Christmas tree growers must keep weeds down between young firs for years. Tractors don't fit the narrow rows and press the soil, and mowing by hand is slow. The growers need a Christmas tree cultivation field robot that drives itself along the rows, cuts the growth between them and surveys the trees as it passes.

We build to order, for single growers and research stations. Each brings different instruments, so a mechanic must be able to add or move them with hand tools. The robot carries a 14-inch laptop that must be readable in sunlight, two satellite antennas (5/8-11 UNC), a 103 mm laser scanner (1/4-20 UNC) and two cameras (M3 pairs, 45 and 50 mm apart).

It works in wet grass, dust and showers, over stones and hidden stumps, far from any mains socket. People walk nearby, and anyone beside it must be able to stop it from either side.

| Need | Target or limit |
|---|---|
| Robots a year | 5 |
| Length; height | 1,650; 1,700 mm at most |
| Width up to 400 mm above ground; overall | 850; 1,050 mm at most |
| Mass ready for work | 300 kg at most |
| Mean ground pressure | 12 kPa at most |
| Clearance when travelling | 70 mm at least |
| Speed | 3.5 km/h at least |
| Slope, any direction | 20 degrees |
| Sideways push of a stump, low at a front corner | 2 kN |
| Cut width | 300 mm at least |
| Cut height, set from the controls | 60 to 135 mm |
| Foot to cutting parts, from the front | 120 mm at least |
| Cutting parts at rest after a stop | within 2 s |
| Work without refuelling or charging | 3 h |
| Satellite antennas: apart; above ground | 650; 1,250 mm at least |

## Design

**What the field asks**

The pieces add up to about 327 kg by estimate, above the 300 kg limit, and a toe guard is still to come. I therefore size everything for 344 kg, or 3,375 N. The governing cases are a 20-degree climb, a turn on the spot, and a stump pushing 2 kN sideways at a front corner.

**1. Two rubber tracks carry it**

At 12 kPa the weight needs 0.28 m² of ground. Four wheels would each need a patch about 265 mm square. Inside 850 mm that leaves 320 mm between them, too little for a 300 mm cutter and its housing. Two tracks 170 mm wide with 950 mm on the ground give 0.32 m², or 10.4 kPa. Bought belts with 28 lugs at 100 mm pitch suit five robots a year. The price is heavy steering: contact length is 1.67 times the 570 mm gauge.

**2. Worm drives lie lengthwise in the hull**

Nine sprocket pins move the belt 0.9 m a turn, an effective radius of 143 mm. I take 15% rolling resistance and a scuffing coefficient of 0.6.

| Case, per track | Torque |
|---|---|
| Steady 20-degree climb: (1,154 + 476) N / 2 × 0.143 m | 117 N m |
| The same with 1 m/s² | 141 N m |
| Turn on the spot, level ground | 157 N m |
| Drive, rated / peak | 130 / 260 N m |

Each track has a 1.5 kW, 3,000 rpm brushless motor with brake, encoder and 40:1 worm gearbox. Motor, brake and encoder are 242 mm long. Two in line with the sprocket shafts won't fit the hull's inner width of 372 mm, so the worm's right angle settles the layout. Two fans move 180 m³/h through the bay: 1.4 kW of loss over 60 W/K warms that air by 23 K.

The C45 shaft is 30 mm at its flange bearing. Forwards at peak torque, the track's tension of 3,720 N and the drive's pull of 1,815 N act 77 mm outboard and bend it to about 161 MPa. A stone in the track raises that to 242 MPa. Neither figure counts the notch of the sharp shoulder beside the bearing, so the shaft's fatigue life has to be worked out with it, then tested.

**3. A track that yields to stones and holds in reverse**

Peak torque pulls the belt with 260 N m × 2π / 0.9 m = 1,815 N, so two taut runs load the idler with 3,630 N. The tension spring gives 93 N/mm × 40 mm = 3,720 N. It just holds, and yields 30 mm when a stone enters. A nut behind the spring wall sets the sag; a window in the frame admits the spanner. Letting the nut out 10 mm for a stretched belt leaves 93 N/mm × 30 mm = 2,790 N, which holds only about 200 N m in reverse. So that nobody has to remember this, the track controllers hold reverse torque to 190 N m from the start. That loads the idler with 2,650 N, and a turn on the spot on level ground still gets its 157 N m.

Each track frame is a 5 mm S355 channel, open downward, with three aluminium rollers. The stump's push lands on the idler axle at the frame's slotted front prongs. Welded 10 mm ribs and a bridge across the channel stiffen them; the estimate is 230 MPa at their roots. The idler's discs are 6 mm S355, because no pins tie them together. The sprocket's are 4 mm S235, tied by nine pins.

**4. The cutter hangs between the tracks**

A deck ahead of the tracks could cut wider. But this one is 489 mm long, and in front it would take the robot to nearly 2 m. Between the hull sides there is room for a 356 mm deck and a 330 mm cut. The weeds under and beside the tracks are left standing, which is the main limit of this layout.

A fixed blade would take a stump's full blow. Two knives swing on a bar instead and fold back. At 3,000 rpm their tips run at 314 rad/s × 0.165 m = 52 m/s. A 4 N m spring brake should stop them in about 0.7 s.

A toe bar stands 150 mm ahead of the knife tips, with a contact edge above it in the stop circuit. When the deck is raised, a shoe fits under the bar, so before release a guard must close that gap whenever the cutter runs. How it yields to a stump but not to a shoe, and lifts for travel, has to be worked out.

**5. Trailing links keep the deck level**

One arm would tilt the deck by the 29 degrees that it swings. Two pairs of 200 mm links keep it level. They trail, so an obstacle pushes the deck up.

The 1,500 N actuator uses 47 mm of stroke to raise the deck 101 mm. Its shortest lever is 81 mm, which gives 121 N m. A deck of about 20 kg needs at most 196 N × 0.2 m = 39 N m. The actuator's rear pin slides in 55 mm slots, so the deck rides over humps on its skids without driving the screw.

**6. A battery with a small generator**

I estimate 0.82 kW for the tracks on level ground at 3.5 km/h, 0.75 kW for the cutter at half load and 0.1 kW for electronics. The 48 V, 80 Ah pack holds 3.84 kWh, enough for 2.3 h. A second pack adds 26 kg. A 1 kW generator with charger adds about 15 kg and returns 10 A at the pack's 48 V, or 0.48 kW, which stretches the pack to 3.2 h.

Uncovered, the generator and its 230 V plug would stand in the rain. A 2 mm aluminium hood of about 2.5 kg reaches over them from the rear rail. Its right cheek hangs 19 mm lower than the plug. Its rear lip ends 180 mm behind the plug's middle and 122 mm above it, so from behind rain must slant more than 50 degrees to get there. Below and on the exhaust's side the hood is open. Between the cheek and the right rear post a gap of up to 45 mm remains; through it, rain from the right that falls 220 mm while it drifts 175 mm, a slant of about 40 degrees, can reach the plug. Four thumb screws free it for refuelling.

The battery stands low, between two bulkheads, on a belly plate that comes down with it.

**7. Slotted profile carries instruments that will change**

A welded tube frame needs drilling for each new instrument. A frame of 30 × 30 mm aluminium profile on an 18 mm plywood deck takes nuts anywhere along its slots. A portal holds the antennas 760 mm apart, with their seats 1,430 mm up, above the cabinets. The scanner and cameras stand on a low mast at the front.

**8. Two cabinets keep water and power under control**

Both are 1.5 mm aluminium with a raised lip and gutter under a gasketed lid. Their 2.7 m² of sheet weigh 11 kg; in steel they would weigh 32. The rear one holds power distribution, track controllers and computer; the front one holds the cutter's controller and the safety relay. Aluminium plates on rubber buffers carry the units. The laptop sits on the rear lid, with a sun hood behind and beside its screen.

Two stop buttons on the left, one on the right and the contact edge trip the relay. It opens two contactors in series and the lift's supply, and the brakes close. The computer stays on.

Drive leads rise through two grommets in the rear cabinet's floor. Mower leads run through a conduit into the nose, then along tie points to the moving deck. Antenna leads enter a hood from below, after a drip loop.

**How the pieces are made**

At five robots a year, none of our own pieces justifies a mould.

- Hull, frames, wheels, mower, cabinets and hoods: laser-cut sheet, folded or rolled where needed, then welded and powder-coated. Folded corners need reliefs.
- Shafts, hubs, rollers, pins and lift tubes: turned. The idler's bearing seats are ground after welding, which would distort them.
- Rails and posts: sawn profile, mostly joined by M8 screws into the tapped core.
- Sensor and aerial mounts, sensor housing and cable hood: sintered PA12, seven pieces.
- Bought: tracks, drives, bearings, actuator, battery, generator, sensors and electronics.

**Order of assembly and service**

1. Weld and coat the hull; hang the mower and lift in it.
2. Bring the track drives up from below and bolt them to the hull sides.
3. Fit track frames, shafts, bearings, sprockets, belts and outer wheels, then mudguards and hatch.
4. Build the profile frame on the deck, set it on the hull and bolt the cabinets down through it.
5. Fit electronics, sensors, conduits and generator; lay the leads while the belly is open.
6. Lift in the belly plate with the battery, connect it, close the lids and set the hood over the generator.

For service, a roller drops out with the belt off, once its two screws are slack. The battery comes out downward with the robot on stands; a lift table must carry the belly plate before its screws are undone.

**Check against the brief**

The model doesn't yet include three changes needed before release: the toe guard, the further mass savings, and a stronger tension spring or a wider turn for slopes.

| Target | Verdict |
|---|---|
| Volume | Met: no product-specific mould |
| Length, height | Met: 1,500 and 1,539 mm |
| Widths | Met: 764 mm over mudguards, 922 mm over antennas |
| Mass 300 kg | Missed: about 327 kg estimated, though aluminium cabinets save about 21 kg. At least 27 kg must still come out before release, plus what the toe guard adds; how belts, wheels and hull give it up has to be worked out |
| Ground pressure | Met: 10.4 kPa at 344 kg |
| Clearance | Met: 78 mm under the belly's screw heads, deck raised |
| Speed | Met: 75 rpm × 0.9 m = 4.05 km/h |
| Slope | Straight up, torque suffices: 117 of 130 N m. Missed for a turn on the spot facing downhill: the reversing track needs (577 + 793 + 238) N × 0.143 m = 230 N m, over its 190 N m limit, so a stronger tension spring or a wider turn has to be worked out. Grip and brake hold to be tested. Sideways, the centre of mass would have to lie 780 mm up to tip it over a track's middle |
| Stump, 2 kN | To be tested: 230 MPa estimated against 355 |
| Cut | Met: 330 mm wide, 52 to 153 mm high |
| Foot distance | 150 mm with the deck down. With the deck raised, the toe bar is 141 mm up and a shoe fits under it: missed until the guard is fitted and tested |
| Knife stop | To be tested: about 0.7 s |
| Working time | To be tested: 3.2 h estimated; tank life unknown |
| Antennas | Met: 760 mm apart, 1,430 mm up |
| Stop from either side | Met: two buttons on the left, one on the right |
| Drives itself, surveys the trees | Not shown: sensors and computer are in the model, but the software for both has still to be written and tried in the rows |
| Instruments moved by hand tools | Met at the slotted frame |
| Instrument threads | Met: 5/8-11 studs, 1/4-20 screw, M3 pairs 45 and 50 mm apart |
| Laptop in sunlight; showers; dust and wet grass | Sunlight to be tested: the sun hood leaves the screen's face open to the sky, so the laptop has a sunlight-readable screen of 1,000 cd/m². Showers to be tested: the generator's hood shelters the plug from rain slanting up to 50 degrees from behind, but only up to about 40 degrees from the right, wind can drive rain against the generator's rear and exhaust, and its cooling under the hood is unproven. Dust and wet grass to be tested: the fans blow unfiltered air through the drive bay |

design.py (build123d, millimetres) builds the pieces and their assembly, and ends with product, the parts list, where each made piece names the folder of its shop programs. Its other words: bodies: what moves as one, the first standing still; joins: how the copies of a body hold; joints: a tree, each at 0 in the pose drawn; stops: copies that meet at the end of a range; loops: pins that close a linkage; couples: gears, screws, belts and cables; rolls: how it runs on the floor; springs: their two ends; cables: drawn only; order: each copy with the way it comes from, and how far; show: about six seconds of the product at work; along: threaded on before the wire is fixed; yearly: how many are made in a year; spec: the ratings, loads, sizes and flows of such a product; drives: what moves each axis; tools: tool points with their payload; harnesses: wires and cables with their ends, holds and runs, cut to length. Part 1 of 6:

FILE: design.py
"""Tracked field robot for Christmas tree plantations. X forward, Y left, Z up."""
import math
from functools import cache

from build123d import *


UP, DOWN, FWD, AFT, LEFT, RIGHT = (0, 0, 1), (0, 0, -1), (1, 0, 0), (-1, 0, 0), (0, 1, 0), (0, -1, 0)
SIDES = (-1, 1)  # right, left
CUT = Mode.SUBTRACT
PITCH = {3: 0.5, 4: 0.7, 5: 0.8, 6: 1, 8: 1.25, 10: 1.5, 12: 1.75, 16: 2}
TAP_DRILL = {3: 2.5, 4: 3.3, 5: 4.2, 6: 5, 8: 6.8, 10: 8.5, 12: 10.2}
CLEAR = {3: 3.4, 4: 4.5, 5: 5.5, 6: 6.6, 8: 9, 10: 11, 12: 13.5, 16: 17.5}
SLIP, TIGHT, WELD_GAP = 0.03, 0.02, 0.3  # on the diameter; the bearing seats in steel are N7
ALU_TIGHT = 0.028  # a bearing seat in aluminium still grips at 70 degrees
GRIND_STOCK = 0.4  # on the diameter
LEAD_IN = 0.5

# Tracks and wheels
TRACK_PITCH, TRACK_LUGS, TRACK_W, TRACK_Y = 100, 28, 170, 285
CARCASS, TREAD, TREAD_GROOVE, TREAD_SHORT = 21, 12, 12, 38
LUG_H, LUG_W, LUG_ROOT, LUG_TIP = 35, 70, 72, 38
LUG_SHOULDER = (20, 67)  # height, length: a pin seats on it after 0.3 of backlash, and the next one enters without touching
WHEEL_R, WHEEL_HALF, RIM_T, RIM_W = 135, 67, 4, 30
DISC_T, DISC_GAP = 4, 80
IDLER_DISC_T = 6  # no pins tie an idler's discs together, so each takes the lugs' side thrust alone
WINDOWS, WINDOW_R, WINDOW_ARC, WINDOW_PHASE = 5, (44, 88), 38, 46
PINS, PIN_R, PIN_D, PIN_SPIGOT = 9, 112, 20, 14
WHEELBASE = (TRACK_LUGS - PINS) * TRACK_PITCH / 2
REAR_X = -482
FRONT_X = REAR_X + WHEELBASE
TAKE_UP, RECOIL = 10, 30  # the idler is let out for a stretched track, and yields to a stone
AXLE_Z = WHEEL_R + CARCASS + TREAD

# Hull
HULL_Y, HULL_T, WALL_T = 190, 4, 3
HULL_IN = HULL_Y - HULL_T
HULL_Z, HULL_TOP, HULL_REAR = 85, 370, -590
NOSE_X, NOSE_Z, NOSE_SLOT = (520, 620), (225, 305), (140, 14, 275)  # slot: length, height, level
REAR_WALL_X, BULKHEAD_X, BULKHEAD_T = -588, (-128, 128), 2
HATCH, HATCH_COVER, HATCH_BOLTS, HATCH_Z = (270, 126), (330, 146), (302, 90), 280
# Two fans blow 180 m3/h through the drive bay: the 1.4 kW that the drives lose at their rating warm that air by 23 K.
BAY_FAN, BAY_FAN_Y, FAN_T = (120, 105), 63, 25  # side and screw spacing
AIR_SLOT, AIR_PITCH, AIR_OUTLET = 8, 12, (-255, 282, 100, 17)  # outlet in each side: x, z, height, slots
HULL_WINDOW = (280, 212, 160, 135)  # x, z, length, height: a key reaches the link screws through it
WELD_NUT_HOLE = 8  # DIN 929 M6
BEAM_X, BEAM_W, BEAM_T, BEAM_L, BEAM_BOLT_Y = (-480, 140, 395, 490), 30, 10, 480, 220
BELLY_T, BELLY_FRONT, BELLY_NUT_H = 3, BULKHEAD_X[1] + BULKHEAD_T / 2, 24
BELLY_BOLTS = [(x, s * (HULL_IN - 6.5)) for s in SIDES for x in (-574, -370, -105, 105)]
BELLY_RIB, BELLY_RIB_L, SCREW_WAY = (40, 20, 2), 2 * HULL_IN - 4, 16  # box tube: it keeps a stump's dent away from the battery
TOW_L, TOW_LEG, TOW_T, TOW_Z, TOW_BOLT = 350, 25, 3, 255, (140, 240)
NOSE_SCREWS = [(NOSE_X[1], 140, 268), (NOSE_X[0], 160, 335)]  # x, y, z: they close the holes for front implements
BATTERY, BATTERY_BOLTS, BATTERY_Z = (240, 340, 230), (130, 280), HULL_Z + BELLY_RIB[1]
PLUG_WAY, PLUG_WAY_AT, PLUG_WAY_R = (60, 88), (44, 112), 10  # the battery's sockets stand in this opening of the cabinet's floor
BATTERY_SOCKETS = {"main": (-14, "SB175", (31, 58)), "charge": (32, "XT90", (25, 14))}  # y, plug, size
GUARD_R, GUARD_T, GUARD_W, GUARD_TOP, GUARD_TAIL = 177, 2, 192, 70, 10
CHEEK_R, GUARD_FOOT_R, GUARD_FOOT_T = 137, 100, 5
GUARD_AT = [(REAR_X, -1), (FRONT_X + TAKE_UP, 1)]  # x and way: the front ones clear a fully stretched track
GUARD_BOLTS = [(-58, 160), (15, 122), (88, 88)]  # outward and up from there

# Track drives
GEAR_Y, GEAR_CENTRES, GEAR_RATIO, GEAR_HUB, GEAR_INPUT = 105, 63, 40, 56, 95
MOTOR_W, MOTOR_L, BRAKE_L, ENCODER_L = 110, 172, 40, 30
MOTOR_LEADS = (128, 158)  # power and feedback glands, from the motor's flange
FLANGE_BOLTS, FLANGE_T, INSERT_Z = 83, 14, (2.1, 40.2)  # UCF206
GEAR_FLANGE, GEAR_BOLTS, GEAR_SPIGOT = (160, 110, 12), (138, 60), (60, 3.5)
SHAFT_D, SHAFT_GEAR_D, COLLAR_D = 30, 25, 35
KEY, KEY_DEPTH, KEYWAY = (63, 8, 7), 4, {8: 3.3, 6: 2.8}  # DIN 6885 A
HUB_D, HUB_SPIGOT = 60, 50
HUB_WAIST, IDLER_WAIST, WAIST_HALF = 50, 55, 30  # the hubs are turned down between their discs' shoulders
LOCK_WASHER = (13, 25.4, 3.4)  # wedge-lock pair M12: bore, outside, height

# Track frames, rollers and tensioners
FRAME_T, FRAME_HALF, FRAME_X, FRAME_Z, FRAME_NOSE_R = 5, 80, (-335, 300), (72, 218), 36
FRAME_IN, FRAME_BEND = FRAME_HALF - FRAME_T, 8
FRAME_BOLT_X, FRAME_BOLT_Z = (-300, -95, 110), (134, 184)
FRAME_WINDOWS, FRAME_WINDOW_Z = [(-275, -120), (-70, 66), (138, 225)], (114, 192)  # a spanner on the tension nuts swings 38 degrees in the middle one
SOIL_WAYS, SOIL_WAY_W = [(-320, -272), (-158, -62)], 100  # soil drops off the frame, clear of the rollers
# Ribs and a bridge across the channel's mouth carry the idler's prongs: 2 kN sideways give about 230 MPa at their roots.
PRONG_RIB_T, PRONG_RIB = 10, [(232, 46), (310, 46), (410, 14), (480, 14)]  # x, height
BRIDGE_X, BRIDGE_DROP, BRIDGE_HOLE = 272, 60, 78
PACKER_L, PACKER_H, PACKER_WINDOW, PACKER_T = 460, 90, (150, 46), TRACK_Y - FRAME_HALF - HULL_Y
ROLLER_X, ROLLER_D, ROLLER_WAIST, ROLLER_GAP = (-215, -5, 205), 108, 35, 76
ROLLER_Z = CARCASS + TREAD + ROLLER_D / 2
B6204, B6205 = (20, 47, 14, 28.6), (25, 52, 15, 33.6)  # bore, outside, width, inner ring
CIRCLIP_GROOVE = (19, 1.3)  # DIN 471 20 x 1.2
ROLLER_AXLE_D, ROLLER_BORE, SEAT_RELIEF, ROLLER_HUB_D, ROLLER_HALF = 25, 27, 2, 60, 73
SEAL_W, SEAL_ROOM = 7, 3  # DIN 3760 AS; grease fills the room between seal and bearing
IDLER_HUB_D, IDLER_BORE, IDLER_SPIGOT, IDLER_HALF, IDLER_AXLE_HALF = 70, 45, 64, 60, FRAME_HALF + 0.5
SPACER = (25.1, 32)
SPACER_CORD, SPACER_GROOVE = 1.5, (27.3, 2.15)  # O-ring 25 x 1.5: it seals the spacer on the axle and holds it against the drag of the seal's lip
SLIDE_PLAY = 0.5
FORK_IN, FORK_T, FORK_H, FORK_REACH, FORK_BACK_T = 69, 5, 50, 145, 15
SPRING_WALL_T = 10
# The tension nut behind the wall cages the spring and sets the track's sag. 93 N/mm x 40 = 3720 N
# hold the idler out against the 3630 N that the peak torque would put on it in reverse. The track controllers
# hold reverse torque to 190 N m, or 2650 N, so the 2790 N left after letting the nut out 10 mm hold too.
SPRING_D, SPRING_WIRE, SPRING_COILS, SPRING_L, SPRING_FREE, SEAT_T, SEAT_SPIGOT = 72, 12, 10.5, 200, 240, 6, 8
ROD_L = 340

# Mower and lift
PIVOT_X, PIVOT_Z, LINK_L, LINK_DROP = 440, (234, 294), 200, 20  # the links trail, so what the deck meets lifts it
LINK_T, LINK_Y, TUBE_D, SPINDLE_D = 8, 144, 25, 16
TUBE_HALF, BUSH_SEAT = HULL_IN - 1.2, 20
BUSH_16, BUSH_12 = (16, 18, 17, 24), (12, 14, 9, 20)  # bore, outside, length, flange
CRANK_L, CRANK_DROP, CRANK_T = 96, 55, 4
RAM_PIN, RAM_EYE, RAM_HOLE, RAM_SHORT, RAM_GLAND = (221, -88, 335), 20, 8.2, 155, (-30, -33, 29)
FLOAT = 55  # the actuator's rear pin slides in slots: the deck rises at its own weight, through its whole lift
SLOT_LUG_T, SLOT_LUG_GAP, RAM_SLEEVE = 6, 47.4, (RAM_HOLE, 14, 13.5)
LINK_SCREW, CRANK_SCREW, FLOAT_SCREW = (12, 10, 10, 18), (8, 30, 6, 11), (8, 60, 6, 11)  # ISO 7379: shoulder and its length, thread and its length
TOWER_X = PIVOT_X - LINK_L * math.cos(math.radians(LINK_DROP))
MOWER_X = 335
HANG = LINK_L * math.sin(math.radians(LINK_DROP))
MOWER_Z, MOWER_W, MOWER_T, MOWER_SKIRT = 110, 356, 3, 75
MOWER_ENDS = (-182, 307)  # from the spindle: the toe bar stands 150 ahead of the knives' tips
MOWER_LIP = 28  # the rear lip ends level with the belly, so stumps and cuttings leave under the flap
TOE_D, TOE_WALL, TOE_Z = 20, 2, 50
SKID_W, SKID_T, SKID_BEND = 20, 5, 10
SKID_LINE = [(-176, -40), (-115, -MOWER_SKIRT), (240, -MOWER_SKIRT), (292, -58)]  # its upper face, from the top of the deck
EDGE, EDGE_DROP, EDGE_STUD_Y = (28, 25, 340), 24, (-130, 0, 130)  # contact edge: depth, height, length
TOWER_T, TOWER_Y = 6, 135.5
FLAP_W, FLAP_H, FLAP_T, FLAP_BOLT_Y, FLAP_BOLT_DROP, STRIP_T = 320, 62, 3, (-140, 0, 140), 18, 3
CUTTER_BOLTS, CUTTER_SPIGOT, CUTTER_SHAFT, CUTTER_SHOULDER, CUTTER_LEAD = 72, 60, 20, 10, (-28, 76, 36)
CUTTER_H, CUTTER_BRAKE = 128, (86, 22)  # its 4 N m stop the blade in 0.7 s
BLADE_HUB_L, BLADE_FLANGE, BLADE_BAR_T, BLADE_W, BLADE_BOLT_R = 40, (70, 12), 5, 50, 25
BLADE_WASHER = (10.5, 28, 4)  # DIN 6340 M10
KNIFE_PIVOT_R, KNIFE_L, KNIFE_EYE, KNIFE_T, KNIFE_EDGE, KNIFE_BEVEL = 105, 58, 18, 3, 40, 25  # the cut is 330 wide
KNIFE_SHOULDER, KNIFE_PLAY, KNIFE_SWING = 14, 0.3, (-182, 94)  # its speed holds a knife out; from a stone it swings back until its wing meets the bar
WING_X, WING_L, WING_ANGLE, WING_BEND = (24, 46), 20, 30, 8  # the wing draws the weeds up and blows the cuttings out
CRANK_PIN = (PIVOT_X - CRANK_L * math.cos(math.radians(CRANK_DROP)), RAM_PIN[1], PIVOT_Z[1] - CRANK_L * math.sin(math.radians(CRANK_DROP)))
RAM_L = math.dist(CRANK_PIN, RAM_PIN)
RAM_WAY = tuple((a - b) / RAM_L for a, b in zip(CRANK_PIN, RAM_PIN))

# Deck and profile frame
DECK_L, DECK_W, DECK_T, DECK_CORNER = 1150, 720, 18, 2
DECK_Z = HULL_TOP + DECK_T
BAR, SLOT, SLOT_LIP, SLOT_DEPTH, SLOT_ROOM = 30, 8.2, 2.1, 9, 16.5  # profile 30 x 30, slot 8
HALF = BAR / 2
CORE_THREAD, SINK = 24, {6: (13, SLOT_DEPTH), 8: (14, SLOT_DEPTH)}  # counterbores: diameter, depth
BAR_WASHER = (6.4, 12, 1.6)  # ISO 7089 M6
END_X, RAIL_Y, RAIL_Z, RAIL_TOP = DECK_L / 2 - HALF, DECK_W / 2 - HALF, DECK_Z + HALF, DECK_Z + BAR
SHORT_POST, REAR_POST, PORTAL_POST, CROSSBAR_L, PORTAL_X = 190, 285, 960, 900, 30
FRONT_RAIL_Z, REAR_RAIL_Z, CROSSBAR_Z = (RAIL_TOP + post + HALF for post in (SHORT_POST, REAR_POST, PORTAL_POST))
MAST_Y = 138
MAST_TOP = FRONT_RAIL_Z + HALF + SHORT_POST
SENSOR_BAR_X = END_X + BAR
RACK_L, RACK_Y, RACK_BOLT_X, TRAY_BOLT_X = 255, 245, -790, (-770, -610)
TRAY_LIP_X, TRAY_LIP_H = -796, 35
RACK_X = -DECK_L / 2 - RACK_L / 2
DECK_SCREW_X, DECK_SCREW_Y = (-470, -30, 470), (130, 210, 290)
PLATE_T = 3
GUSSET_L, GUSSET_H, GUSSET_BOLTS = 285, 315, [(0, 245), (0, 90), (-70, 0), (-230, 0)]  # from the post's foot
TAPER_H, TAPER_BOLTS = 315, [(80, 0), (0, -55), (0, -280)]  # from the post's head
BRACKET, BRACKET_T, BRACKET_HOLE = 36, 4, 23
CAP_CATCH, CAP_BARB = (12, 1.2, 10), (0.4, 7)  # width, thickness, length; height and depth
FLOOR_HOLES = [(-245, -GEAR_Y), (-245, GEAR_Y)]
CABLE_WAY, GROMMET_HOLE = 56, 40  # putty closes the grommets in the floor and under the cable hood round their cables

# Cabinets: length, width, height of the body, x of the middle
REAR_BOX, FRONT_BOX = (700, 630, 314, -178), (330, 520, 252, 360)
BOX_T, RIM, LIP_H, LID_RISE, LID_H, LID_INSET = 1.5, 16, 24.5, 30, 18, 3
GASKET_W, GASKET_T, GASKET_SET = 12, 6, 4  # free and squeezed
REAR_LID_Z, FRONT_LID_Z = (DECK_Z + box[2] + LID_RISE for box in (REAR_BOX, FRONT_BOX))
LATCH_IN, LATCH_X, KEEPER_DROP, KEEPER_T = 55, (-365, 0), 18, 4
BOSS_D, BOSS_SPIGOT = 16, 12
VENT_AT, VENT_CUT, VENT_BOLT, VENT_THREAD = {-1: (-450, 562), 1: (-220, 562)}, 110, 63, 10
FAN, FAN_GUARD_T = (92, 82.5), 1.5  # side and screw spacing
FAN_BOLTS = FAN[1]
HOOD_AT, HOOD_PLATE, HOOD_BOLTS = (-311, 560), (126, 104, 4), [(-53, -40), (53, -40), (-53, 15), (53, 15), (0, 43)]
LINK_HOLES = [(-60, 560), (60, 560)]  # y, z of the cable ways between the cabinets
LINK_SLEEVE = (28, 33, 50)  # it squeezes the grommets of both walls and keeps the rain out
CORD_HOLE = (-245, 520)
BLIND_PLUGS, BLIND_HOLE = [(-292, 645), (-292, 678)], 16
STOP_AT = [(REAR_BOX, 1, -450, 630), (FRONT_BOX, 1, 300, 575), (REAR_BOX, -1, 110, 545)]  # cabinet, side, x, z
ISOLATOR_AT, ISOLATOR_DEEP = (105, 600), 68
PANEL_NOTCH = (3.2, 13)  # IEC 60947-5-1: width, and reach from the middle of the 22.3 hole
RESET_AT, BUTTON_HOLE = (483, 604), 22.3
REAR_PLATE, FRONT_PLATE, CARRIER_T = (570, 480, -175), (190, 390, 360), 4  # length, width, x of the middle
BUFFER_H, BUFFER_IN = 20, 14
STUD_FLANGE = (13, 1)  # weld studs M6: a buffer or a ring terminal seats on the flange
EARTH_AT, EARTH_TAB_AT, EARTH_TAB_H = [(-420, 278), (-495, 278)], (-480, 150), 12
LID_SEAL = (5.3, 12, 2)  # washers under the lid
CARRIER_Z = DECK_Z + BOX_T + STUD_FLANGE[1] + BUFFER_H + CARRIER_T
EARTH_Z = DECK_Z + BOX_T + STUD_FLANGE[1]
STANDOFF_H, BOARD_T, BOARD_HOLE_IN = 10, 1.6, 5
FUSE_BOARD, VEHICLE_BOARD = (150, 60, -30, -42), (130, 90, 360, -125)  # length, width, x, y
TIE_RAIL_X, TIE_RAIL_W, TIE_RAIL_SPAN, TIE_RAIL_H, TIE_RAIL_FOOT = 100, 16, 220, 138, 24
TIE_MOUNT, TIE_MOUNT_H, TIE_MOUNT_SCREWS = 28, 6.5, [(-9.5, -9.5), (9.5, 9.5)]
BEAM_MOUNT_Y = (15, -100)

# Cased units: (length, width, height), {socket: (x, y, plug, columns, pitch)}, [(x, y) of each copy]
UNITS = {
    "Motor controller": ((150, 95, 45), {"dc": (20, 0, "ferrule", 2, 14), "uvw": (60, 0, "ferrule", 3, 14), "fb": (-15, 0, "Micro-Fit 2x6", 6, 3),
                                         "in": (-55, -22, "Micro-Fit 2x2", 2, 3), "out": (-55, 22, "Micro-Fit 2x2", 2, 3)}, [(-370, -80), (-370, 80), (360, 115)]),
    "Fuse block": ((120, 50, 40), {"in": (45, 0, "ferrule", 2, 22), "a": (15, 0, "ferrule", 2, 22), "b": (-15, 0, "ferrule", 2, 22), "c": (-45, 0, "ferrule", 2, 22)}, [(25, 35), (-165, 35)]),
    "Contactor": ((60, 55, 70), {"in": (18, 10, "ferrule", 1, 14), "out": (-18, 10, "ferrule", 1, 14), "coil": (0, -17, "Micro-Fit 2x2", 2, 3), "taps": (0, 20, "Micro-Fit 2x1", 1, 3)}, [(-35, 175), (-150, 175)]),
    "Precharge resistor": ((50, 28, 16), {"taps": (0, 0, "ferrule", 2, 8)}, [(-95, 222)]),
    "Charger": ((170, 85, 60), {"ac": (-60, 0, "C13", 3, 7), "dc": (60, 0, "ferrule", 2, 12), "pe": (-15, 25, "ferrule", 1, 8)}, [(-322, 185)]),
    "Computer": ((180, 140, 65), {"power": (70, 50, "Micro-Fit 2x2", 2, 3), "can": (70, 15, "Micro-Fit 2x2", 2, 3), "imu": (-70, 50, "USB-A", 1, 12), "lan": (-70, 15, "RJ45", 1, 12), "gnss": (-35, 35, "USB-A", 1, 12),
                                  "scanner": (-60, -45, "M12 8", 1, 12), "tof": (-20, -45, "M12 8", 1, 12), "depth": (20, -45, "USB-A", 1, 12), "track": (60, -45, "USB-A", 1, 12)}, [(-25, -155)]),
    "Satellite receiver": ((100, 75, 35), {"a": (-35, -20, "SMA", 1, 6), "b": (-5, -20, "SMA", 1, 6), "usb": (30, 15, "USB-C", 1, 9)}, [(-360, -185)]),
    "Router": ((100, 75, 35), {"aerial": (-35, -20, "SMA", 1, 6), "lan": (0, 15, "RJ45", 1, 12), "power": (32, 15, "Micro-Fit 2x1", 1, 3)}, [(-215, -185)]),
    "Handset receiver": ((70, 50, 30), {"aerial": (-20, 0, "SMA", 1, 6), "io": (15, 0, "Micro-Fit 2x3", 3, 3)}, [(-160, -42)]),
    "Inertial sensor": ((58, 42, 24), {"usb": (10, 0, "USB-C", 1, 9)}, [(-300, 0)]),
    "Converter": ((140, 65, 45), {"in": (-50, 0, "ferrule", 2, 12), "a": (15, 0, "ferrule", 2, 12), "b": (50, 0, "ferrule", 2, 12)}, [(360, 22)]),
    "Safety relay": ((135, 45, 70), {"loop": (-54, 0, "pluggable 5.08 4", 4, 5.08), "out": (-27, 0, "pluggable 5.08 8", 8, 5.08), "power": (0, 0, "pluggable 5.08 6", 6, 5.08),
                                     "reset": (27, 0, "pluggable 5.08 2", 2, 5.08), "edge": (54, 0, "pluggable 3.81 2", 2, 3.81)}, [(360, -44)]),
}
EAR, EAR_T, SOCKET_H = 14, 3, 6

# Laptop, sun hood and generator
GENERATOR_SIZE, GENERATOR_AT, FUEL_CAP_Y = (210, 390, 325), (-686, 30), -150
OUTLET_AT, PLUG_D, PLUG_IN, PLUG_OUT = (40, 130), 37, 17, 28  # x, z on the generator's right end
LAPTOP, LAPTOP_X, LAPTOP_BOLT_Y, SCREEN_L, SCREEN_TILT = (215, 335, 28), -385, 120, 200, 44
SHADE_W, SHADE_T, SHADE_X, SHADE_BOLTS = 365, 1.5, -38, [(98, y) for y in (-140, 140)]
STRAP_X, STRAP_W, STRAP_BOLT_Y = -150, 40, 172
SHADE_LINE = [(110, SHADE_T), (84, SHADE_T), (0, 36), (0, 135), (-14, 162), (-40, 177), (-85, 177)]  # from the wall's foot on the lid
SHADE_TAIL = (-232, 34)
RAIN_T, RAIN_W, RAIN_BOLT_Y = 2, 710, (-300, -100, 100, 300)
RAIN_LINE = [(30, RAIN_T), (-20, RAIN_T), (-20, 65), (-266, 55), (-266, -93)]  # the generator's hood, from the middle of the rear rail's top
RAIN_CHEEK, RAIN_RIM = [(-266, -253), (-60, -253)], [(-266, -10), (-20, -10)]  # lower corners: the cheek hangs lower than the plug, the rim leaves the exhaust free

# Sensors and antennas
SCANNER_X, SCANNER_D, SCANNER_BANDS, SEAT_H, SEAT_BOLT_Y = 556, 103, (20, 38, 14), 24, 18
DEPTH_CAMERA, TRACK_CAMERA = (25, 90, 25, 834, 45), (13, 108, 25, 801, 50)  # depth, width, height, z, screw spacing
CAMERA_X, CAMERA_EAR_Y, MOUNT_T = 660, 66, 5
TOF, TOF_Z, TOF_WALL, TOF_FRONT, TOF_BOLT_Y = (80, 210, 218), 622, 3, 12, 70
TOF_WINDOW, TOF_WINDOW_AT, TOF_SCREW_IN, PANE_T = (79, 83), (46.5, 44), 9, 2
TOF_FLANGE, TOF_LOW_SCREW, TOF_PANEL, TOF_SLOTS = 4, -76, (-87, 102), (20, -78)  # back flange; levels of screws, louvre panel and its upright slots
TOF_DIMPLE, TOF_BREATHERS = (56, -18), [(s * 73, -97) for s in SIDES]
TOF_MODULE, TOF_MODULE_BOLT, TOF_CABLE = (45, 70, 70), 22, (-46.5, 22)
ANTENNA_Y, STUD_H, STUD_THREAD = 380, 22, (15.875, 25.4 / 11, 16)  # 5/8-11 UNC survey mount
STUD_D, STUD_RELIEF, ANTENNA_SOCKET = 25, (12.5, 4), (52, 8)
AERIAL_Y, AERIAL_STUD, STAND, STAND_T = (-66, 108), 12, 45, 5
CONDUIT_D, CONDUIT_CORE, CONDUIT_BORE, CONDUIT_PITCH = 42, 40.8, 38.6, 6  # nominal width 36; shallow ribs over a smooth bore
CONDUIT_Y, CONDUIT_X = -DECK_W / 2 - CONDUIT_D / 2, PORTAL_X + HALF + CONDUIT_D / 2
PORTAL_CONDUIT = [(-304, -386, 492), (-120, -386, 730), (-5, CONDUIT_Y, 950), (76, CONDUIT_Y, 1235), (CONDUIT_X, -315, CROSSBAR_Z), (CONDUIT_X, -153, CROSSBAR_Z)]
CLIP_AT = (596, 0, 337)
NOSE_CONDUIT = [(FRONT_BOX[3] + FRONT_BOX[0] / 2 + 4, 220, 462), (598, 220, 462), (612, 135, CLIP_AT[2]), (CLIP_AT[0], 50, CLIP_AT[2]), (CLIP_AT[0], -50, CLIP_AT[2])]
BAR_TIE_Y = (-255, -170)
SENSOR_TIE_Y = (-118, -95)


# ---------------------------------------------------------------- places and features
def at(point, up=UP, along=None):
    """A place whose z points along up and whose x along the other direction."""
    return Plane(origin=point, z_dir=up, x_dir=along or (LEFT if abs(up[0]) > 0.9 else FWD)).location


def upright(x, y, z, turn=0):
    """The place of a flat piece that stands lengthwise: its x forward, its y up."""
    return at((x, y, z), RIGHT) * Rot(0, 0, turn)


def grid(dx, dy):
    return [(a * dx / 2, b * dy / 2) for a in SIDES for b in SIDES]


def block(xs, ys, zs, mode=Mode.ADD):
    with Locations((sum(xs) / 2, sum(ys) / 2, sum(zs) / 2)):
        Box(abs(xs[1] - xs[0]), abs(ys[1] - ys[0]), abs(zs[1] - zs[0]), mode=mode)


def span(size, middle=0):
    return middle - size / 2, middle + size / 2


def bosses(d, starts, way, length, mode=Mode.ADD):
    with Locations(*[at(p, way) for p in starts]):
        Cylinder(d / 2, length, align=(Align.CENTER, Align.CENTER, Align.MIN), mode=mode)


def holes(d, starts, way, depth):
    bosses(d, starts, way, depth, CUT)


def circles(d, points, mode=CUT):
    with Locations(*points):
        Circle(d / 2, mode=mode)


def outline(points, plane=Plane.XY, radius=0):
    """A closed outline through the points, with its corners rounded."""
    area = sum(a[0] * b[1] - a[1] * b[0] for a, b in zip(points, points[1:] + points[:1]))
    with BuildSketch(plane) as sketch:
        Polygon(*(points if area > 0 else points[::-1]), align=None)
        if radius:
            fillet(sketch.vertices(), radius)
    return sketch.sketch


def folded(line, t, radius, plane):
    """The section of a bent sheet: one face follows the line, the metal lies to its left."""
    points = [Vector(*p) for p in line]
    ways = [(b - a).normalized() for a, b in zip(points, points[1:])]
    lefts = [Vector(-w.Y, w.X) for w in ways]
    back = [p + (a + b) * (t / (1 + a.dot(b))) for p, a, b in zip(points, lefts[:1] + lefts, lefts + lefts[-1:])]
    with BuildSketch(plane) as sketch:
        Polygon(*[(p.X, p.Y) for p in points + back[::-1]], align=None)
        for front, rear, a, b in zip(points[1:], back[1:], ways, ways[1:]):
            inner, outer = (rear, front) if a.cross(b).Z > 0 else (front, rear)
            fillet(sketch.vertices().sort_by_distance(inner)[0], radius)
            fillet(sketch.vertices().sort_by_distance(outer)[0], radius + t)
    return sketch.sketch


def turned(profile):
    """A round piece from its half section, as (diameter, z)."""
    with BuildPart() as piece:
        revolve(outline([(d / 2, z) for d, z in profile], Plane.XZ), Axis.Z)
    return piece.part


def mirrored(half):
    """A half section that is alike on both sides of z = 0."""
    return half + [(d, -z) for d, z in half[::-1]]


def shaft_end(d, z, way=1, edge=LEAD_IN):
    return [(d, z - way * edge), (d - 2 * edge, z)]


def mouth(d, z, way=1, edge=LEAD_IN):
    return [(d + 2 * edge, z), (d, z - way * edge)]


def tapped_end(d, depth, z, way=1):
    """A blind thread in the end face at z, with the tap drill's run-out and point."""
    floor = depth + 3 * PITCH[d]
    return [(d, z), (d, z - way * depth), (TAP_DRILL[d], z - way * depth), (TAP_DRILL[d], z - way * floor), (0, z - way * (floor + 0.3 * TAP_DRILL[d]))]


def ring(bore, d, z0, z1):
    return turned([(bore, z0), (d, z0), (d, z1), (bore, z1)])


def tray(length, width, t, front_drop, drop, rear_drop):
    """A sheet with its top at z = 0 and four flanges folded down; the corners are relieved."""
    relief = 2 * t + 0.5
    with BuildPart() as piece:
        extrude(folded([(width / 2, -drop), (width / 2, 0), (-width / 2, 0), (-width / 2, -drop)], t, t, Plane.YZ), length / 2 - relief, both=True)
        extrude(folded([(length / 2, -front_drop), (length / 2, 0), (-length / 2, 0), (-length / 2, -rear_drop)], t, t, Plane.XZ), width / 2 - relief, both=True)
    return piece.part


def lever(length, radii, bores, t):
    """A flat lever along x: two eyes joined by their tangents."""
    lean = math.asin((radii[0] - radii[1]) / length)
    a, b = [(x + r * math.sin(lean), r * math.cos(lean)) for x, r in zip((0, length), radii)]
    with BuildPart() as piece:
        with BuildSketch():
            with BuildLine():
                Line(b, a)
                ThreePointArc(a, (-radii[0], 0), (a[0], -a[1]))
                Line((a[0], -a[1]), (b[0], -b[1]))
                ThreePointArc((b[0], -b[1]), (length + radii[1], 0), b)
            make_face()
            circles(bores[0], [(0, 0)])
            circles(bores[1], [(length, 0)])
        extrude(amount=t / 2, both=True)
    return piece.part


# ---------------------------------------------------------------- standard parts
CAP_HEAD = {3: (5.5, 2.5), 4: (7, 3), 5: (8.5, 4), 6: (10, 5), 8: (13, 6)}  # diameter, key
BUTTON_HEAD = {4: (7.6, 2.2, 2.5), 5: (9.5, 2.75, 3), 6: (10.5, 3.3, 4), 8: (14, 4.4, 5)}  # diameter, height, key
SHOULDER_NECK = 2.6  # pitches
HEXAGON = {4: (7, 2.8, 3.2, 5), 5: (8, 3.5, 4.7, 6.2), 6: (10, 4, 5.2, 7), 8: (13, 5.3, 6.8, 9.2), 10: (16, 6.4, 8.4, 11.4), 12: (18, 7.5, 10.8, 14.4), 16: (24, 10, 14.8, 19)}  # flats, head, nut, locknut


def hexagon(flats, z):
    with BuildSketch(Plane.XY.offset(z)) as sketch:
        RegularPolygon(flats / math.sqrt(3), 6)
    return sketch.sketch


def shank(d, length):
    return [(0, -length), (d - 1, -length), (d, 0.5 - length), (d, 0)]


@cache
def make_cap_screw(d, length):
    head, key = CAP_HEAD[d]
    with BuildPart() as screw:
        add(turned(shank(d, length) + [(head, 0), (head, 0.9 * d), (0.9 * head, d), (0, d)]))
        extrude(hexagon(key, d), -0.55 * d, mode=CUT)
    return screw.part


@cache
def make_button_screw(d, length):
    head, high, key = BUTTON_HEAD[d]
    with BuildPart() as screw:
        add(turned(shank(d, length) + [(head, 0), (head, 0.15 * high), (0.9 * head, 0.45 * high), (0.5 * head, high), (0, high)]))
        extrude(hexagon(key, high), -0.6 * high, mode=CUT)
    return screw.part


def make_collar_screw(d, length):
    with BuildPart() as screw:
        add(make_button_screw(d, length))
        add(ring(d, 2.27 * d, 0, 0.2 * d))
    return screw.part


def hexagon_blank(flats, z0, z1):
    with BuildPart() as blank:
        extrude(hexagon(flats, z0), z1 - z0)
        add(turned([(0, z0), (1.2 * flats, z0), (1.2 * flats, z1 - 0.07 * flats), (0.96 * flats, z1), (0, z1)]), mode=Mode.INTERSECT)
    return blank.part


@cache
def make_hex_bolt(d, length):
    with BuildPart() as bolt:
        add(hexagon_blank(HEXAGON[d][0], 0, HEXAGON[d][1]))
        add(turned(shank(d, length) + [(0, 0)]))
    return bolt.part


@cache
def make_flange_bolt(d, length):
    with BuildPart() as bolt:
        add(hexagon_blank(HEXAGON[d][0], 0, d + 0.4))
        add(turned(shank(d, length) + [(2.3 * d, 0), (2.3 * d, 1.1), (d, 2.8), (0, 2.8)]))
    return bolt.part


@cache
def make_nut(d, high=None):
    with BuildPart() as nut:
        add(hexagon_blank(HEXAGON[d][0], 0, high or HEXAGON[d][2]))
        Hole(d / 2)
    return nut.part


@cache
def make_locknut(d):
    flats, _, high, total = HEXAGON[d]
    with BuildPart() as nut:
        add(make_nut(d))
        add(turned([(d, high), (0.94 * flats, high), (0.8 * flats, total), (d, total)]))
    return nut.part


def make_weld_nut():  # DIN 929 M6; its pilot stands in the plate's hole
    with BuildPart() as nut:
        add(hexagon_blank(11, 0, 5))
        bosses(WELD_NUT_HOLE - 0.1, [(0, 0, 0)], DOWN, 0.4)
        Hole(6 / 2)
    return nut.part


def make_shoulder_screw(d, length, thread, thread_length):  # ISO 7379; its shoulder ends at z = 0
    head, high = {8: (13, 5.5), 12: (18, 9)}[d]
    neck, run_out, top = thread - 1.42 * PITCH[thread], SHOULDER_NECK * PITCH[thread], length + high
    with BuildPart() as screw:
        add(turned([(0, -thread_length), *shaft_end(thread, -thread_length, -1, 0.6 * PITCH[thread])[::-1], (thread, -run_out), (neck, -run_out), (neck, 0), *shaft_end(d, 0, -1, 0.03 * d)[::-1],
                    (d, length - 2), (0.94 * d, length - 2), (0.94 * d, length), (head, length), *shaft_end(head, top, 1, 0.04 * head), (0, top)]))
        extrude(hexagon(d / 2, top), -0.6 * high, mode=CUT)
    return screw.part


def make_knife_bolt():  # its shoulder ends at z = 0
    under = KNIFE_T + 2 * KNIFE_PLAY
    with BuildPart() as bolt:
        add(turned(shank(10, 20) + [(KNIFE_SHOULDER, 0), (KNIFE_SHOULDER, under), (26, under), (26, under + 2), (14, under + 5), (0, under + 5)]))
        extrude(hexagon(6, under + 5), -4, mode=CUT)
    return bolt.part


@cache
def make_hammer_nut():  # the groove runs along x
    with BuildPart() as nut:
        extrude(outline([(-8, 0), (-8, -2.4), (-6.2, -4.2), (6.2, -4.2), (8, -2.4), (8, 0)], Plane.YZ), 3.9, both=True)
        with BuildSketch() as plan:
            Rectangle(7.8, 16)
            fillet([v for v in plan.vertices() if v.X * v.Y > 0], 3.5)  # two round corners let it turn one way
        extrude(amount=-4.2, mode=Mode.INTERSECT)
        with BuildSketch() as neck:
            Rectangle(7.8, 7.8)
            fillet([v for v in neck.vertices() if v.X * v.Y > 0], 3.5)
        extrude(amount=1.6)
        Hole(3)
    return nut.part


def make_washer(bore, d, t):
    return ring(bore, d, 0, t)


def make_inner_ring(size):
    return ring(size[0], size[3], 0, size[2])


def make_outer_ring(size):
    return turned([(size[3] + 0.1, 0.3), (size[1] - 6, 0.3), (size[1] - 6, 0), (size[1], 0), (size[1], size[2]), (size[1] - 6, size[2]), (size[1] - 6, size[2] - 0.3), (size[3] + 0.1, size[2] - 0.3)])


def make_shaft_seal(d, outer):  # DIN 3760 AS; its dust lip looks toward +z
    return turned([(outer - 4, 0), (outer, 0), (outer, SEAL_W), (d, SEAL_W), (d, SEAL_W - 0.5), (d + 3, SEAL_W - 2), (d, 2.2), (d, 1.8), (d + 3, 0.4), (d + 5, 0.4), (d + 5, SEAL_W - 2), (outer - 4, SEAL_W - 2)])


def make_circlip():
    with BuildPart() as clip:
        with BuildSketch():
            circles(23.4, [(-0.4, 0)], Mode.ADD)
            circles(5, [(11, y) for y in span(7)], Mode.ADD)
            circles(CIRCLIP_GROOVE[0], [(0, 0)])
            circles(2, [(11.3, y) for y in span(7)])
            with Locations((11, 0)):
                Rectangle(8, 2.4, mode=CUT)
        extrude(amount=1.2)
    return clip.part


def make_key(length, width, high):  # DIN 6885 A; it lies along z with its underside at x = 0
    with BuildPart() as key:
        with BuildSketch(Plane.YZ):
            SlotOverall(length, width, rotation=90)
        extrude(amount=high)
    return key.part


def make_flanged_bush(bore, d, length, flange):  # the flange lies on z = 0
    return turned([(bore + 0.06, 1 - length), (d, 1 - length), (d, 0), (flange, 0), (flange, 1), (bore + 0.06, 1)])


def make_grommet(t, hole=GROMMET_HOLE, bore=32):
    return turned(mirrored([(hole, t / 2), (hole + 8, t / 2), (hole + 7, t / 2 + 2.2), (bore + 2, t / 2 + 2.2), (bore, t / 2 + 1)]))


def make_weld_stud(length):
    return turned([(0, 0), (STUD_FLANGE[0], 0), STUD_FLANGE, (6, STUD_FLANGE[1]), *shaft_end(6, length), (0, length)])


def make_tapping_screw():  # 3.5 x 19
    with BuildPart() as screw:
        add(turned([(0, -19), (0.7, -19), (3.5, -16.2), (3.5, 0), (6.6, 0), (6.6, 1.7), (4.5, 2.9), (0, 2.9)]))
        block(span(4), span(0.9), (1.4, 3), CUT)
        block(span(0.9), span(4), (1.4, 3), CUT)
    return screw.part


# ---------------------------------------------------------------- catalogue units
UCF_A = 108  # side of the flange
UCF_W = 80  # hub diameter at the flange
UCF_HOLE = 12  # bolt hole
UCF_HUB = 31  # height of the housing
UCF_I = 18  # height of the bearing's middle
UCF_BORE = 30  # shaft diameter
UCF_SEAT = 62  # ball seat of the insert
UCF_B = 38.1  # inner ring's length
UCF_SHORT = 15.9  # inner ring from the middle to its short end
UCF_BO = 19  # insert's outer ring width
UCF_RIM = 39.7  # inner ring's outside
UCF_GRUB = 6  # two grub screws, 120 degrees apart
UCF_KEY = 3  # hexagon key for them
UCF_END = 5  # grub screws from the long end


def make_ucf_housing():
    with BuildPart() as housing:
        with BuildSketch():
            RectangleRounded(UCF_A, UCF_A, (UCF_A - FLANGE_BOLTS) / 2)
        extrude(amount=FLANGE_T)
        fillet(housing.edges().group_by(Axis.Z)[-1], 1.5)
        with Locations((0, 0, FLANGE_T)):
            Cone(UCF_W / 2 - 0.5, 0.46 * UCF_W, UCF_HUB - FLANGE_T, align=(Align.CENTER, Align.CENTER, Align.MIN))
        with Locations(Pos(0, 0, (FLANGE_T + UCF_HUB) / 2 + 1) * Rot(0, 0, -90) * Rot(0, 90, 0)):  # the grease nipple
            Cylinder(3.5, UCF_W / 2 + 4, align=(Align.CENTER, Align.CENTER, Align.MIN))
            Cylinder(2.2, UCF_W / 2 + 8, align=(Align.CENTER, Align.CENTER, Align.MIN))
        with Locations((0, 0, UCF_I)):
            Sphere(UCF_SEAT / 2 + 0.05, mode=Mode.SUBTRACT)  # the insert swivels in this seat
        with Locations((0, 0, UCF_I / 2)):
            Box(UCF_SEAT + 0.1, UCF_BO + 0.6, UCF_I, mode=Mode.SUBTRACT)  # the insert goes in here, turned on edge
        Cylinder(0.42 * UCF_A, 0.7 * FLANGE_T, mode=Mode.SUBTRACT)  # the back is hollow
        with GridLocations(FLANGE_BOLTS, FLANGE_BOLTS, 2, 2):
            Cylinder(UCF_HOLE / 2, 3 * FLANGE_T, mode=Mode.SUBTRACT)
    return housing.part


def make_ucf_outer_ring():
    with BuildPart() as ring:
        Sphere(UCF_SEAT / 2)
        Cylinder(UCF_SEAT, UCF_BO, mode=Mode.INTERSECT)
        Cylinder(UCF_RIM / 2 + 0.05, UCF_BO, mode=Mode.SUBTRACT)
        with Locations((0, 0, -UCF_BO / 2), (0, 0, UCF_BO / 2)):
            Cylinder(0.2 * UCF_RIM + 0.3 * UCF_SEAT, 2.4, mode=Mode.SUBTRACT)  # the seals lie a little deep
    return Pos(0, 0, UCF_I) * ring.part


def make_ucf_inner_ring():
    with BuildPart() as ring:
        Cylinder(UCF_RIM / 2, UCF_B, align=(Align.CENTER, Align.CENTER, Align.MIN))
        chamfer(ring.edges().filter_by(GeomType.CIRCLE), 0.6)
        Cylinder(UCF_BORE / 2, 3 * UCF_B, mode=Mode.SUBTRACT)
        for turn in (-100, 20):
            side = Pos(0, 0, UCF_B - UCF_END) * Rot(0, 0, turn) * Pos(UCF_RIM / 2, 0, 0) * Rot(0, 90, 0)
            with Locations(side):
                Cylinder(UCF_GRUB / 2, 1.6, mode=Mode.SUBTRACT)  # a grub screw, just under the surface
            with BuildSketch(Plane(side)):
                RegularPolygon(UCF_KEY / math.sqrt(3), 6)
            extrude(amount=-3, mode=Mode.SUBTRACT)
    return Pos(0, 0, UCF_I - UCF_SHORT) * ring.part


STOP_D = 22  # threaded body in the hole
STOP_COLLAR = 29.5  # collar diameter
STOP_COLLAR_H = 11  # collar height
STOP_HEAD = 40  # mushroom head diameter
STOP_HEAD_H = 19  # head height
STOP_RISE = 39  # head's top above the panel
STOP_TRAVEL = 5  # travel to the latch
STOP_PANEL = 2  # panel thickness that it is drawn for
STOP_MAX_PANEL = 5  # thickest panel
STOP_NUT = 29  # fixing ring diameter
STOP_NUT_H = 6  # fixing ring height
STOP_DEEP = 47  # depth behind the panel's front
STOP_BLOCK_W = 10  # width of one contact block
STOP_BLOCK_L = 38  # length of the contact blocks
STOP_BLOCKS = 2  # contact blocks side by side
STOP_SCREW = 5.5  # head of a terminal screw, turned from behind


def make_stop_body():
    with BuildPart() as body:
        Cylinder(STOP_COLLAR / 2, STOP_COLLAR_H, align=(Align.CENTER, Align.CENTER, Align.MIN))
        fillet(body.edges().group_by(Axis.Z)[-1], 1.2)
        Cylinder(STOP_D / 2, STOP_MAX_PANEL + STOP_NUT_H + 2, rotation=(180, 0, 0), align=(Align.CENTER, Align.CENTER, Align.MIN))
        with Locations((0, 0, STOP_COLLAR_H)):
            Cylinder(0.41 * STOP_D + 0.15, 2 * STOP_TRAVEL + 2, mode=Mode.SUBTRACT)  # the head's stem slides here
    return body.part


def make_stop_head():
    with BuildPart() as head:
        with Locations((0, 0, STOP_RISE - STOP_HEAD_H / 2)):
            Cylinder(STOP_HEAD / 2, STOP_HEAD_H)
        fillet(head.edges().group_by(Axis.Z)[-1], 0.5 * STOP_HEAD_H)
        fillet(head.edges().group_by(Axis.Z)[0], 1.5)
        with Locations((0, 0, STOP_COLLAR_H - 0.8)):
            Cylinder(0.41 * STOP_D, STOP_RISE - STOP_COLLAR_H - 2, align=(Align.CENTER, Align.CENTER, Align.MIN))
        with BuildSketch(Plane.XY.offset(STOP_RISE)):  # arrows that show the way to turn
            for a in (0, 120, 240):
                SlotArc(CenterArc((0, 0), 0.19 * STOP_HEAD, a, 60), 0.035 * STOP_HEAD)
                with Locations(Location((0.19 * STOP_HEAD * math.cos(math.radians(a)), 0.19 * STOP_HEAD * math.sin(math.radians(a)), 0), (0, 0, a + 30))):
                    RegularPolygon(0.07 * STOP_HEAD, 3)
        extrude(amount=-0.7, mode=Mode.SUBTRACT)
    return head.part


def make_stop_nut():
    with BuildPart() as nut:
        with Locations((0, 0, -STOP_PANEL - STOP_NUT_H / 2)):
            Cylinder(STOP_NUT / 2, STOP_NUT_H)
            with PolarLocations(STOP_NUT / 2, 12):
                Cylinder(0.05 * STOP_NUT, STOP_NUT_H, mode=Mode.SUBTRACT)
            Cylinder(STOP_D / 2, STOP_NUT_H, mode=Mode.SUBTRACT)
    return nut.part


def make_stop_contacts():
    top = -STOP_MAX_PANEL - STOP_NUT_H - 2
    with BuildPart() as contacts:
        with Locations((0, 0, top - 3)):
            Box(STOP_COLLAR, STOP_COLLAR, 6)  # coupling on the body's end
        fillet(contacts.edges().filter_by(Axis.Z), 2)
        with Locations((0, 0, (top - 6 - STOP_DEEP) / 2)):
            with GridLocations(STOP_BLOCK_W, 0, STOP_BLOCKS, 1):
                Box(STOP_BLOCK_W - 0.3, STOP_BLOCK_L, STOP_DEEP + top - 6)
        with GridLocations(STOP_BLOCK_W, STOP_BLOCK_L, STOP_BLOCKS, 2):
            with Locations((0, 0, 8 - STOP_DEEP)):
                Box(4.5, 12, 4.5, mode=Mode.SUBTRACT)  # the wire goes in at the block's end
        with GridLocations(STOP_BLOCK_W, STOP_BLOCK_L - 10, STOP_BLOCKS, 2):
            with Locations((0, 0, -STOP_DEEP)):
                Cylinder(STOP_SCREW / 2 + 0.5, 6, mode=Mode.SUBTRACT)
            with Locations((0, 0, 2.2 - STOP_DEEP)):
                Cylinder(STOP_SCREW / 2, 2.4)  # terminal screw, sunk
            with Locations((0, 0, 1 - STOP_DEEP)):
                Box(STOP_SCREW, 1, 1.6, mode=Mode.SUBTRACT)
    return contacts.part


STANDOFF_M = 3  # both threads, major diameter
STANDOFF_PITCH = 0.5  # thread pitch
STANDOFF_STUD = 6  # stud length
STANDOFF_AF = 5.5  # width across flats
STANDOFF_DEPTH = 6  # female thread depth


def make_standoff():
    up, down = (Align.CENTER, Align.CENTER, Align.MIN), (Align.CENTER, Align.CENTER, Align.MAX)
    with BuildPart() as standoff:
        Cylinder(0.59 * STANDOFF_AF, STANDOFF_H, align=up)
        chamfer(standoff.edges().filter_by(GeomType.CIRCLE), 0.08 * STANDOFF_AF)  # turned ends, which cut the hexagon's corners
        with BuildSketch():
            RegularPolygon(STANDOFF_AF / 2, 6, major_radius=False, rotation=30)
        extrude(amount=STANDOFF_H, mode=Mode.INTERSECT)
        with Locations((0, 0, STANDOFF_H)):
            Cylinder(STANDOFF_M / 2, STANDOFF_DEPTH, align=down, mode=Mode.SUBTRACT)  # female thread, at its major diameter
        Cylinder(STANDOFF_M / 2 - 0.65 * STANDOFF_PITCH, 1.5 * STANDOFF_PITCH, align=down)  # undercut
        with Locations((0, 0, -1.5 * STANDOFF_PITCH)):
            Cylinder(STANDOFF_M / 2, STANDOFF_STUD - 1.5 * STANDOFF_PITCH, align=down)  # stud
        chamfer(standoff.edges().group_by(Axis.Z)[0], 0.6 * STANDOFF_PITCH)
    return standoff.part


# ---------------------------------------------------------------- hull
GUARD_HOLES = [(x + way * u, AXLE_Z + v) for x, way in GUARD_AT for u, v in GUARD_BOLTS]
FRAME_HOLES = [(x, z) for x in FRAME_BOLT_X for z in FRAME_BOLT_Z]
NOSE_CABLE = (NOSE_X[0] - WALL_T / 2, -100, 343)


def make_hull_side():
    with BuildPart() as plate:
        with BuildSketch() as blank:
            Polygon((HULL_REAR, HULL_Z), (FRONT_X - 70, HULL_Z), (FRONT_X + 10, NOSE_Z[0]), (NOSE_X[1], NOSE_Z[0]), (NOSE_X[1], NOSE_Z[1]),
                    (NOSE_X[0], NOSE_Z[1]), (NOSE_X[0], HULL_TOP), (HULL_REAR, HULL_TOP), align=None)
            fillet([v for v in blank.vertices() if v.X > 0 and v.Y < HULL_TOP], 8)
            with Locations(*[(x, HULL_TOP) for x in BEAM_X]):
                Rectangle(BEAM_W + WELD_GAP, 2 * BEAM_T, mode=CUT)
            circles(GEAR_SPIGOT[0] + 0.2, [(REAR_X, AXLE_Z)])
            circles(CLEAR[8], [(REAR_X + u, AXLE_Z + v) for u, v in grid(*GEAR_BOLTS)])
            circles(CLEAR[10], [(REAR_X + u, AXLE_Z + v) for u, v in grid(FLANGE_BOLTS, FLANGE_BOLTS)] + [(PIVOT_X, z) for z in PIVOT_Z])
            circles(CLEAR[12], FRAME_HOLES)
            circles(CLEAR[6], GUARD_HOLES)
            with Locations(HULL_WINDOW[:2]):
                RectangleRounded(*HULL_WINDOW[2:], 25, mode=CUT)
            with Locations(AIR_OUTLET[:2]), GridLocations(AIR_PITCH, 0, AIR_OUTLET[3], 1):
                SlotOverall(AIR_OUTLET[2], AIR_SLOT, rotation=90, mode=CUT)
        extrude(amount=HULL_T / 2, both=True)
    return plate.part


def make_bulkhead(t=BULKHEAD_T):
    with BuildPart() as plate:
        with BuildSketch() as blank:
            Rectangle(2 * HULL_IN, HULL_TOP - BEAM_T - HULL_Z, align=(Align.CENTER, Align.MIN))
            chamfer(blank.vertices().group_by(Axis.Y)[0], 10)  # drains
        extrude(amount=t / 2, both=True)
    return plate.part


def make_rear_wall():  # through its hatch a hand reaches the gearboxes and the rear mudguards' screws
    with BuildPart() as plate:
        add(make_bulkhead(WALL_T))
        with BuildSketch():
            with Locations((0, HATCH_Z - HULL_Z)):
                RectangleRounded(*HATCH, 10)
                circles(WELD_NUT_HOLE, grid(*HATCH_BOLTS), Mode.ADD)
        extrude(amount=WALL_T / 2, both=True, mode=CUT)
    return plate.part


BAY_FANS = [(s * BAY_FAN_Y, 0) for s in SIDES]
BAY_FAN_SCREWS = [(x + u, v) for x, _ in BAY_FANS for u, v in grid(BAY_FAN[1], BAY_FAN[1])]


def make_hatch_cover():  # its slots are the fans' finger guard
    with BuildPart() as cover:
        with BuildSketch():
            RectangleRounded(*HATCH_COVER, 10)
            circles(CLEAR[6], grid(*HATCH_BOLTS))
            circles(CLEAR[4], BAY_FAN_SCREWS)
            for u in range(-4 * AIR_PITCH, 5 * AIR_PITCH, AIR_PITCH):
                with Locations(*[(x + u, y) for x, y in BAY_FANS]):
                    SlotOverall(2 * math.isqrt((BAY_FAN[0] // 2 - 2) ** 2 - u ** 2), AIR_SLOT, rotation=90, mode=CUT)
        extrude(amount=WALL_T)
    return cover.part


def make_nose():
    with BuildPart() as nose:
        extrude(folded([(NOSE_X[1], NOSE_Z[0]), (NOSE_X[1], NOSE_Z[1]), (NOSE_X[0], NOSE_Z[1]), (NOSE_X[0], HULL_TOP)], WALL_T, WALL_T, Plane.XZ), HULL_IN, both=True)
        with BuildSketch(Plane.YZ.offset(NOSE_X[1])):
            with Locations((0, NOSE_SLOT[2])):
                SlotOverall(*NOSE_SLOT[:2])
            circles(CLEAR[8], [(s * TOW_BOLT[0], TOW_BOLT[1]) for s in SIDES], Mode.ADD)
        extrude(amount=-WALL_T, mode=CUT)
        holes(GROMMET_HOLE, [(NOSE_X[0], *NOSE_CABLE[1:])], AFT, WALL_T)
        holes(CLEAR[8], [(x, s * y, z) for x, y, z in NOSE_SCREWS for s in SIDES], AFT, WALL_T)
        holes(CLEAR[6], [(*CLIP_AT[:2], NOSE_Z[1])], DOWN, WALL_T)
    return nose.part


def make_deck_beam():
    with BuildPart() as beam:
        Box(BEAM_W, BEAM_L, BEAM_T)
        with Locations(*[(0, s * BEAM_BOLT_Y) for s in SIDES]):
            Hole(8 / 2)
    return beam.part


def make_front_beam():  # it carries the tie mounts of the mower's cables
    with BuildPart() as beam:
        add(make_deck_beam())
        with Locations(*[(x, middle - y) for middle in BEAM_MOUNT_Y for x, y in TIE_MOUNT_SCREWS]):
            Hole(4 / 2)
    return beam.part


def make_actuator_lug():  # it stands in the corner of bulkhead and beam; the origin is the front end of its slot
    back, top = BULKHEAD_X[1] + BULKHEAD_T / 2 - RAM_PIN[0], HULL_TOP - BEAM_T - RAM_PIN[2]
    beam = BEAM_X[1] + BEAM_W / 2 - RAM_PIN[0]
    with BuildPart() as lug:
        with BuildSketch() as blank:
            Polygon((back, -30), (13, -13), (13, 13), (beam, top + BEAM_T - 2), (beam, top), (back, top), align=None)
            fillet(blank.vertices().group_by(Axis.X)[-1], 8)
            with Locations((-FLOAT / 2, 0)):
                SlotOverall(FLOAT + FLOAT_SCREW[0], RAM_HOLE + 0.2, mode=CUT)
        extrude(amount=SLOT_LUG_T / 2, both=True)
    return lug.part

def make_belly_plate():  # it lies against the hull's lower edges and is screwed on from below
    with BuildPart() as plate:
        with BuildSketch():
            with Locations(((HULL_REAR + BELLY_FRONT) / 2, 0)):
                RectangleRounded(BELLY_FRONT - HULL_REAR, 2 * HULL_Y, 4)
            circles(CLEAR[8], BELLY_BOLTS)
            circles(SCREW_WAY, grid(*BATTERY_BOLTS))
        extrude(amount=-BELLY_T)
    return plate.part


def make_belly_rib():  # the battery's screws have their heads inside it
    width, high, wall = BELLY_RIB
    spots = [(0, y, -high / 2) for y in span(BATTERY_BOLTS[1])]
    with BuildPart() as rib:
        with BuildSketch(Plane.XZ):
            RectangleRounded(width, high, 2 * wall)
            RectangleRounded(width - 2 * wall, high - 2 * wall, wall, mode=CUT)
        extrude(amount=BELLY_RIB_L / 2, both=True)
        holes(CLEAR[8], spots, UP, high)
        holes(SCREW_WAY, spots, UP, wall)
    return rib.part


def make_tow_lip():
    with BuildPart() as lip:
        extrude(outline([(0, 0), (TOW_LEG, 0), (TOW_LEG, TOW_T), (TOW_T, TOW_T), (TOW_T, TOW_LEG), (0, TOW_LEG)], Plane.XZ), TOW_L / 2, both=True)
        holes(CLEAR[8], [(0, s * TOW_BOLT[0], TOW_Z - TOW_BOLT[1]) for s in SIDES], FWD, TOW_T)
    return lip.part


def guard_outline(inner, outer):
    """A quarter ring about the axle, with a straight run at the top and a short tail."""
    with BuildSketch() as sketch:
        Circle(outer)
        Circle(inner, mode=CUT)
        Rectangle(outer, outer, align=Align.MIN, mode=Mode.INTERSECT)
        with Locations((-GUARD_TOP, inner)):
            Rectangle(GUARD_TOP, outer - inner, align=Align.MIN)
        with Locations((inner, -GUARD_TAIL)):
            Rectangle(outer - inner, GUARD_TAIL, align=Align.MIN)
    return sketch.sketch


def make_mudguard():
    with BuildPart() as guard:
        extrude(guard_outline(GUARD_R, GUARD_R + GUARD_T), GUARD_W / 2, both=True)
    return guard.part
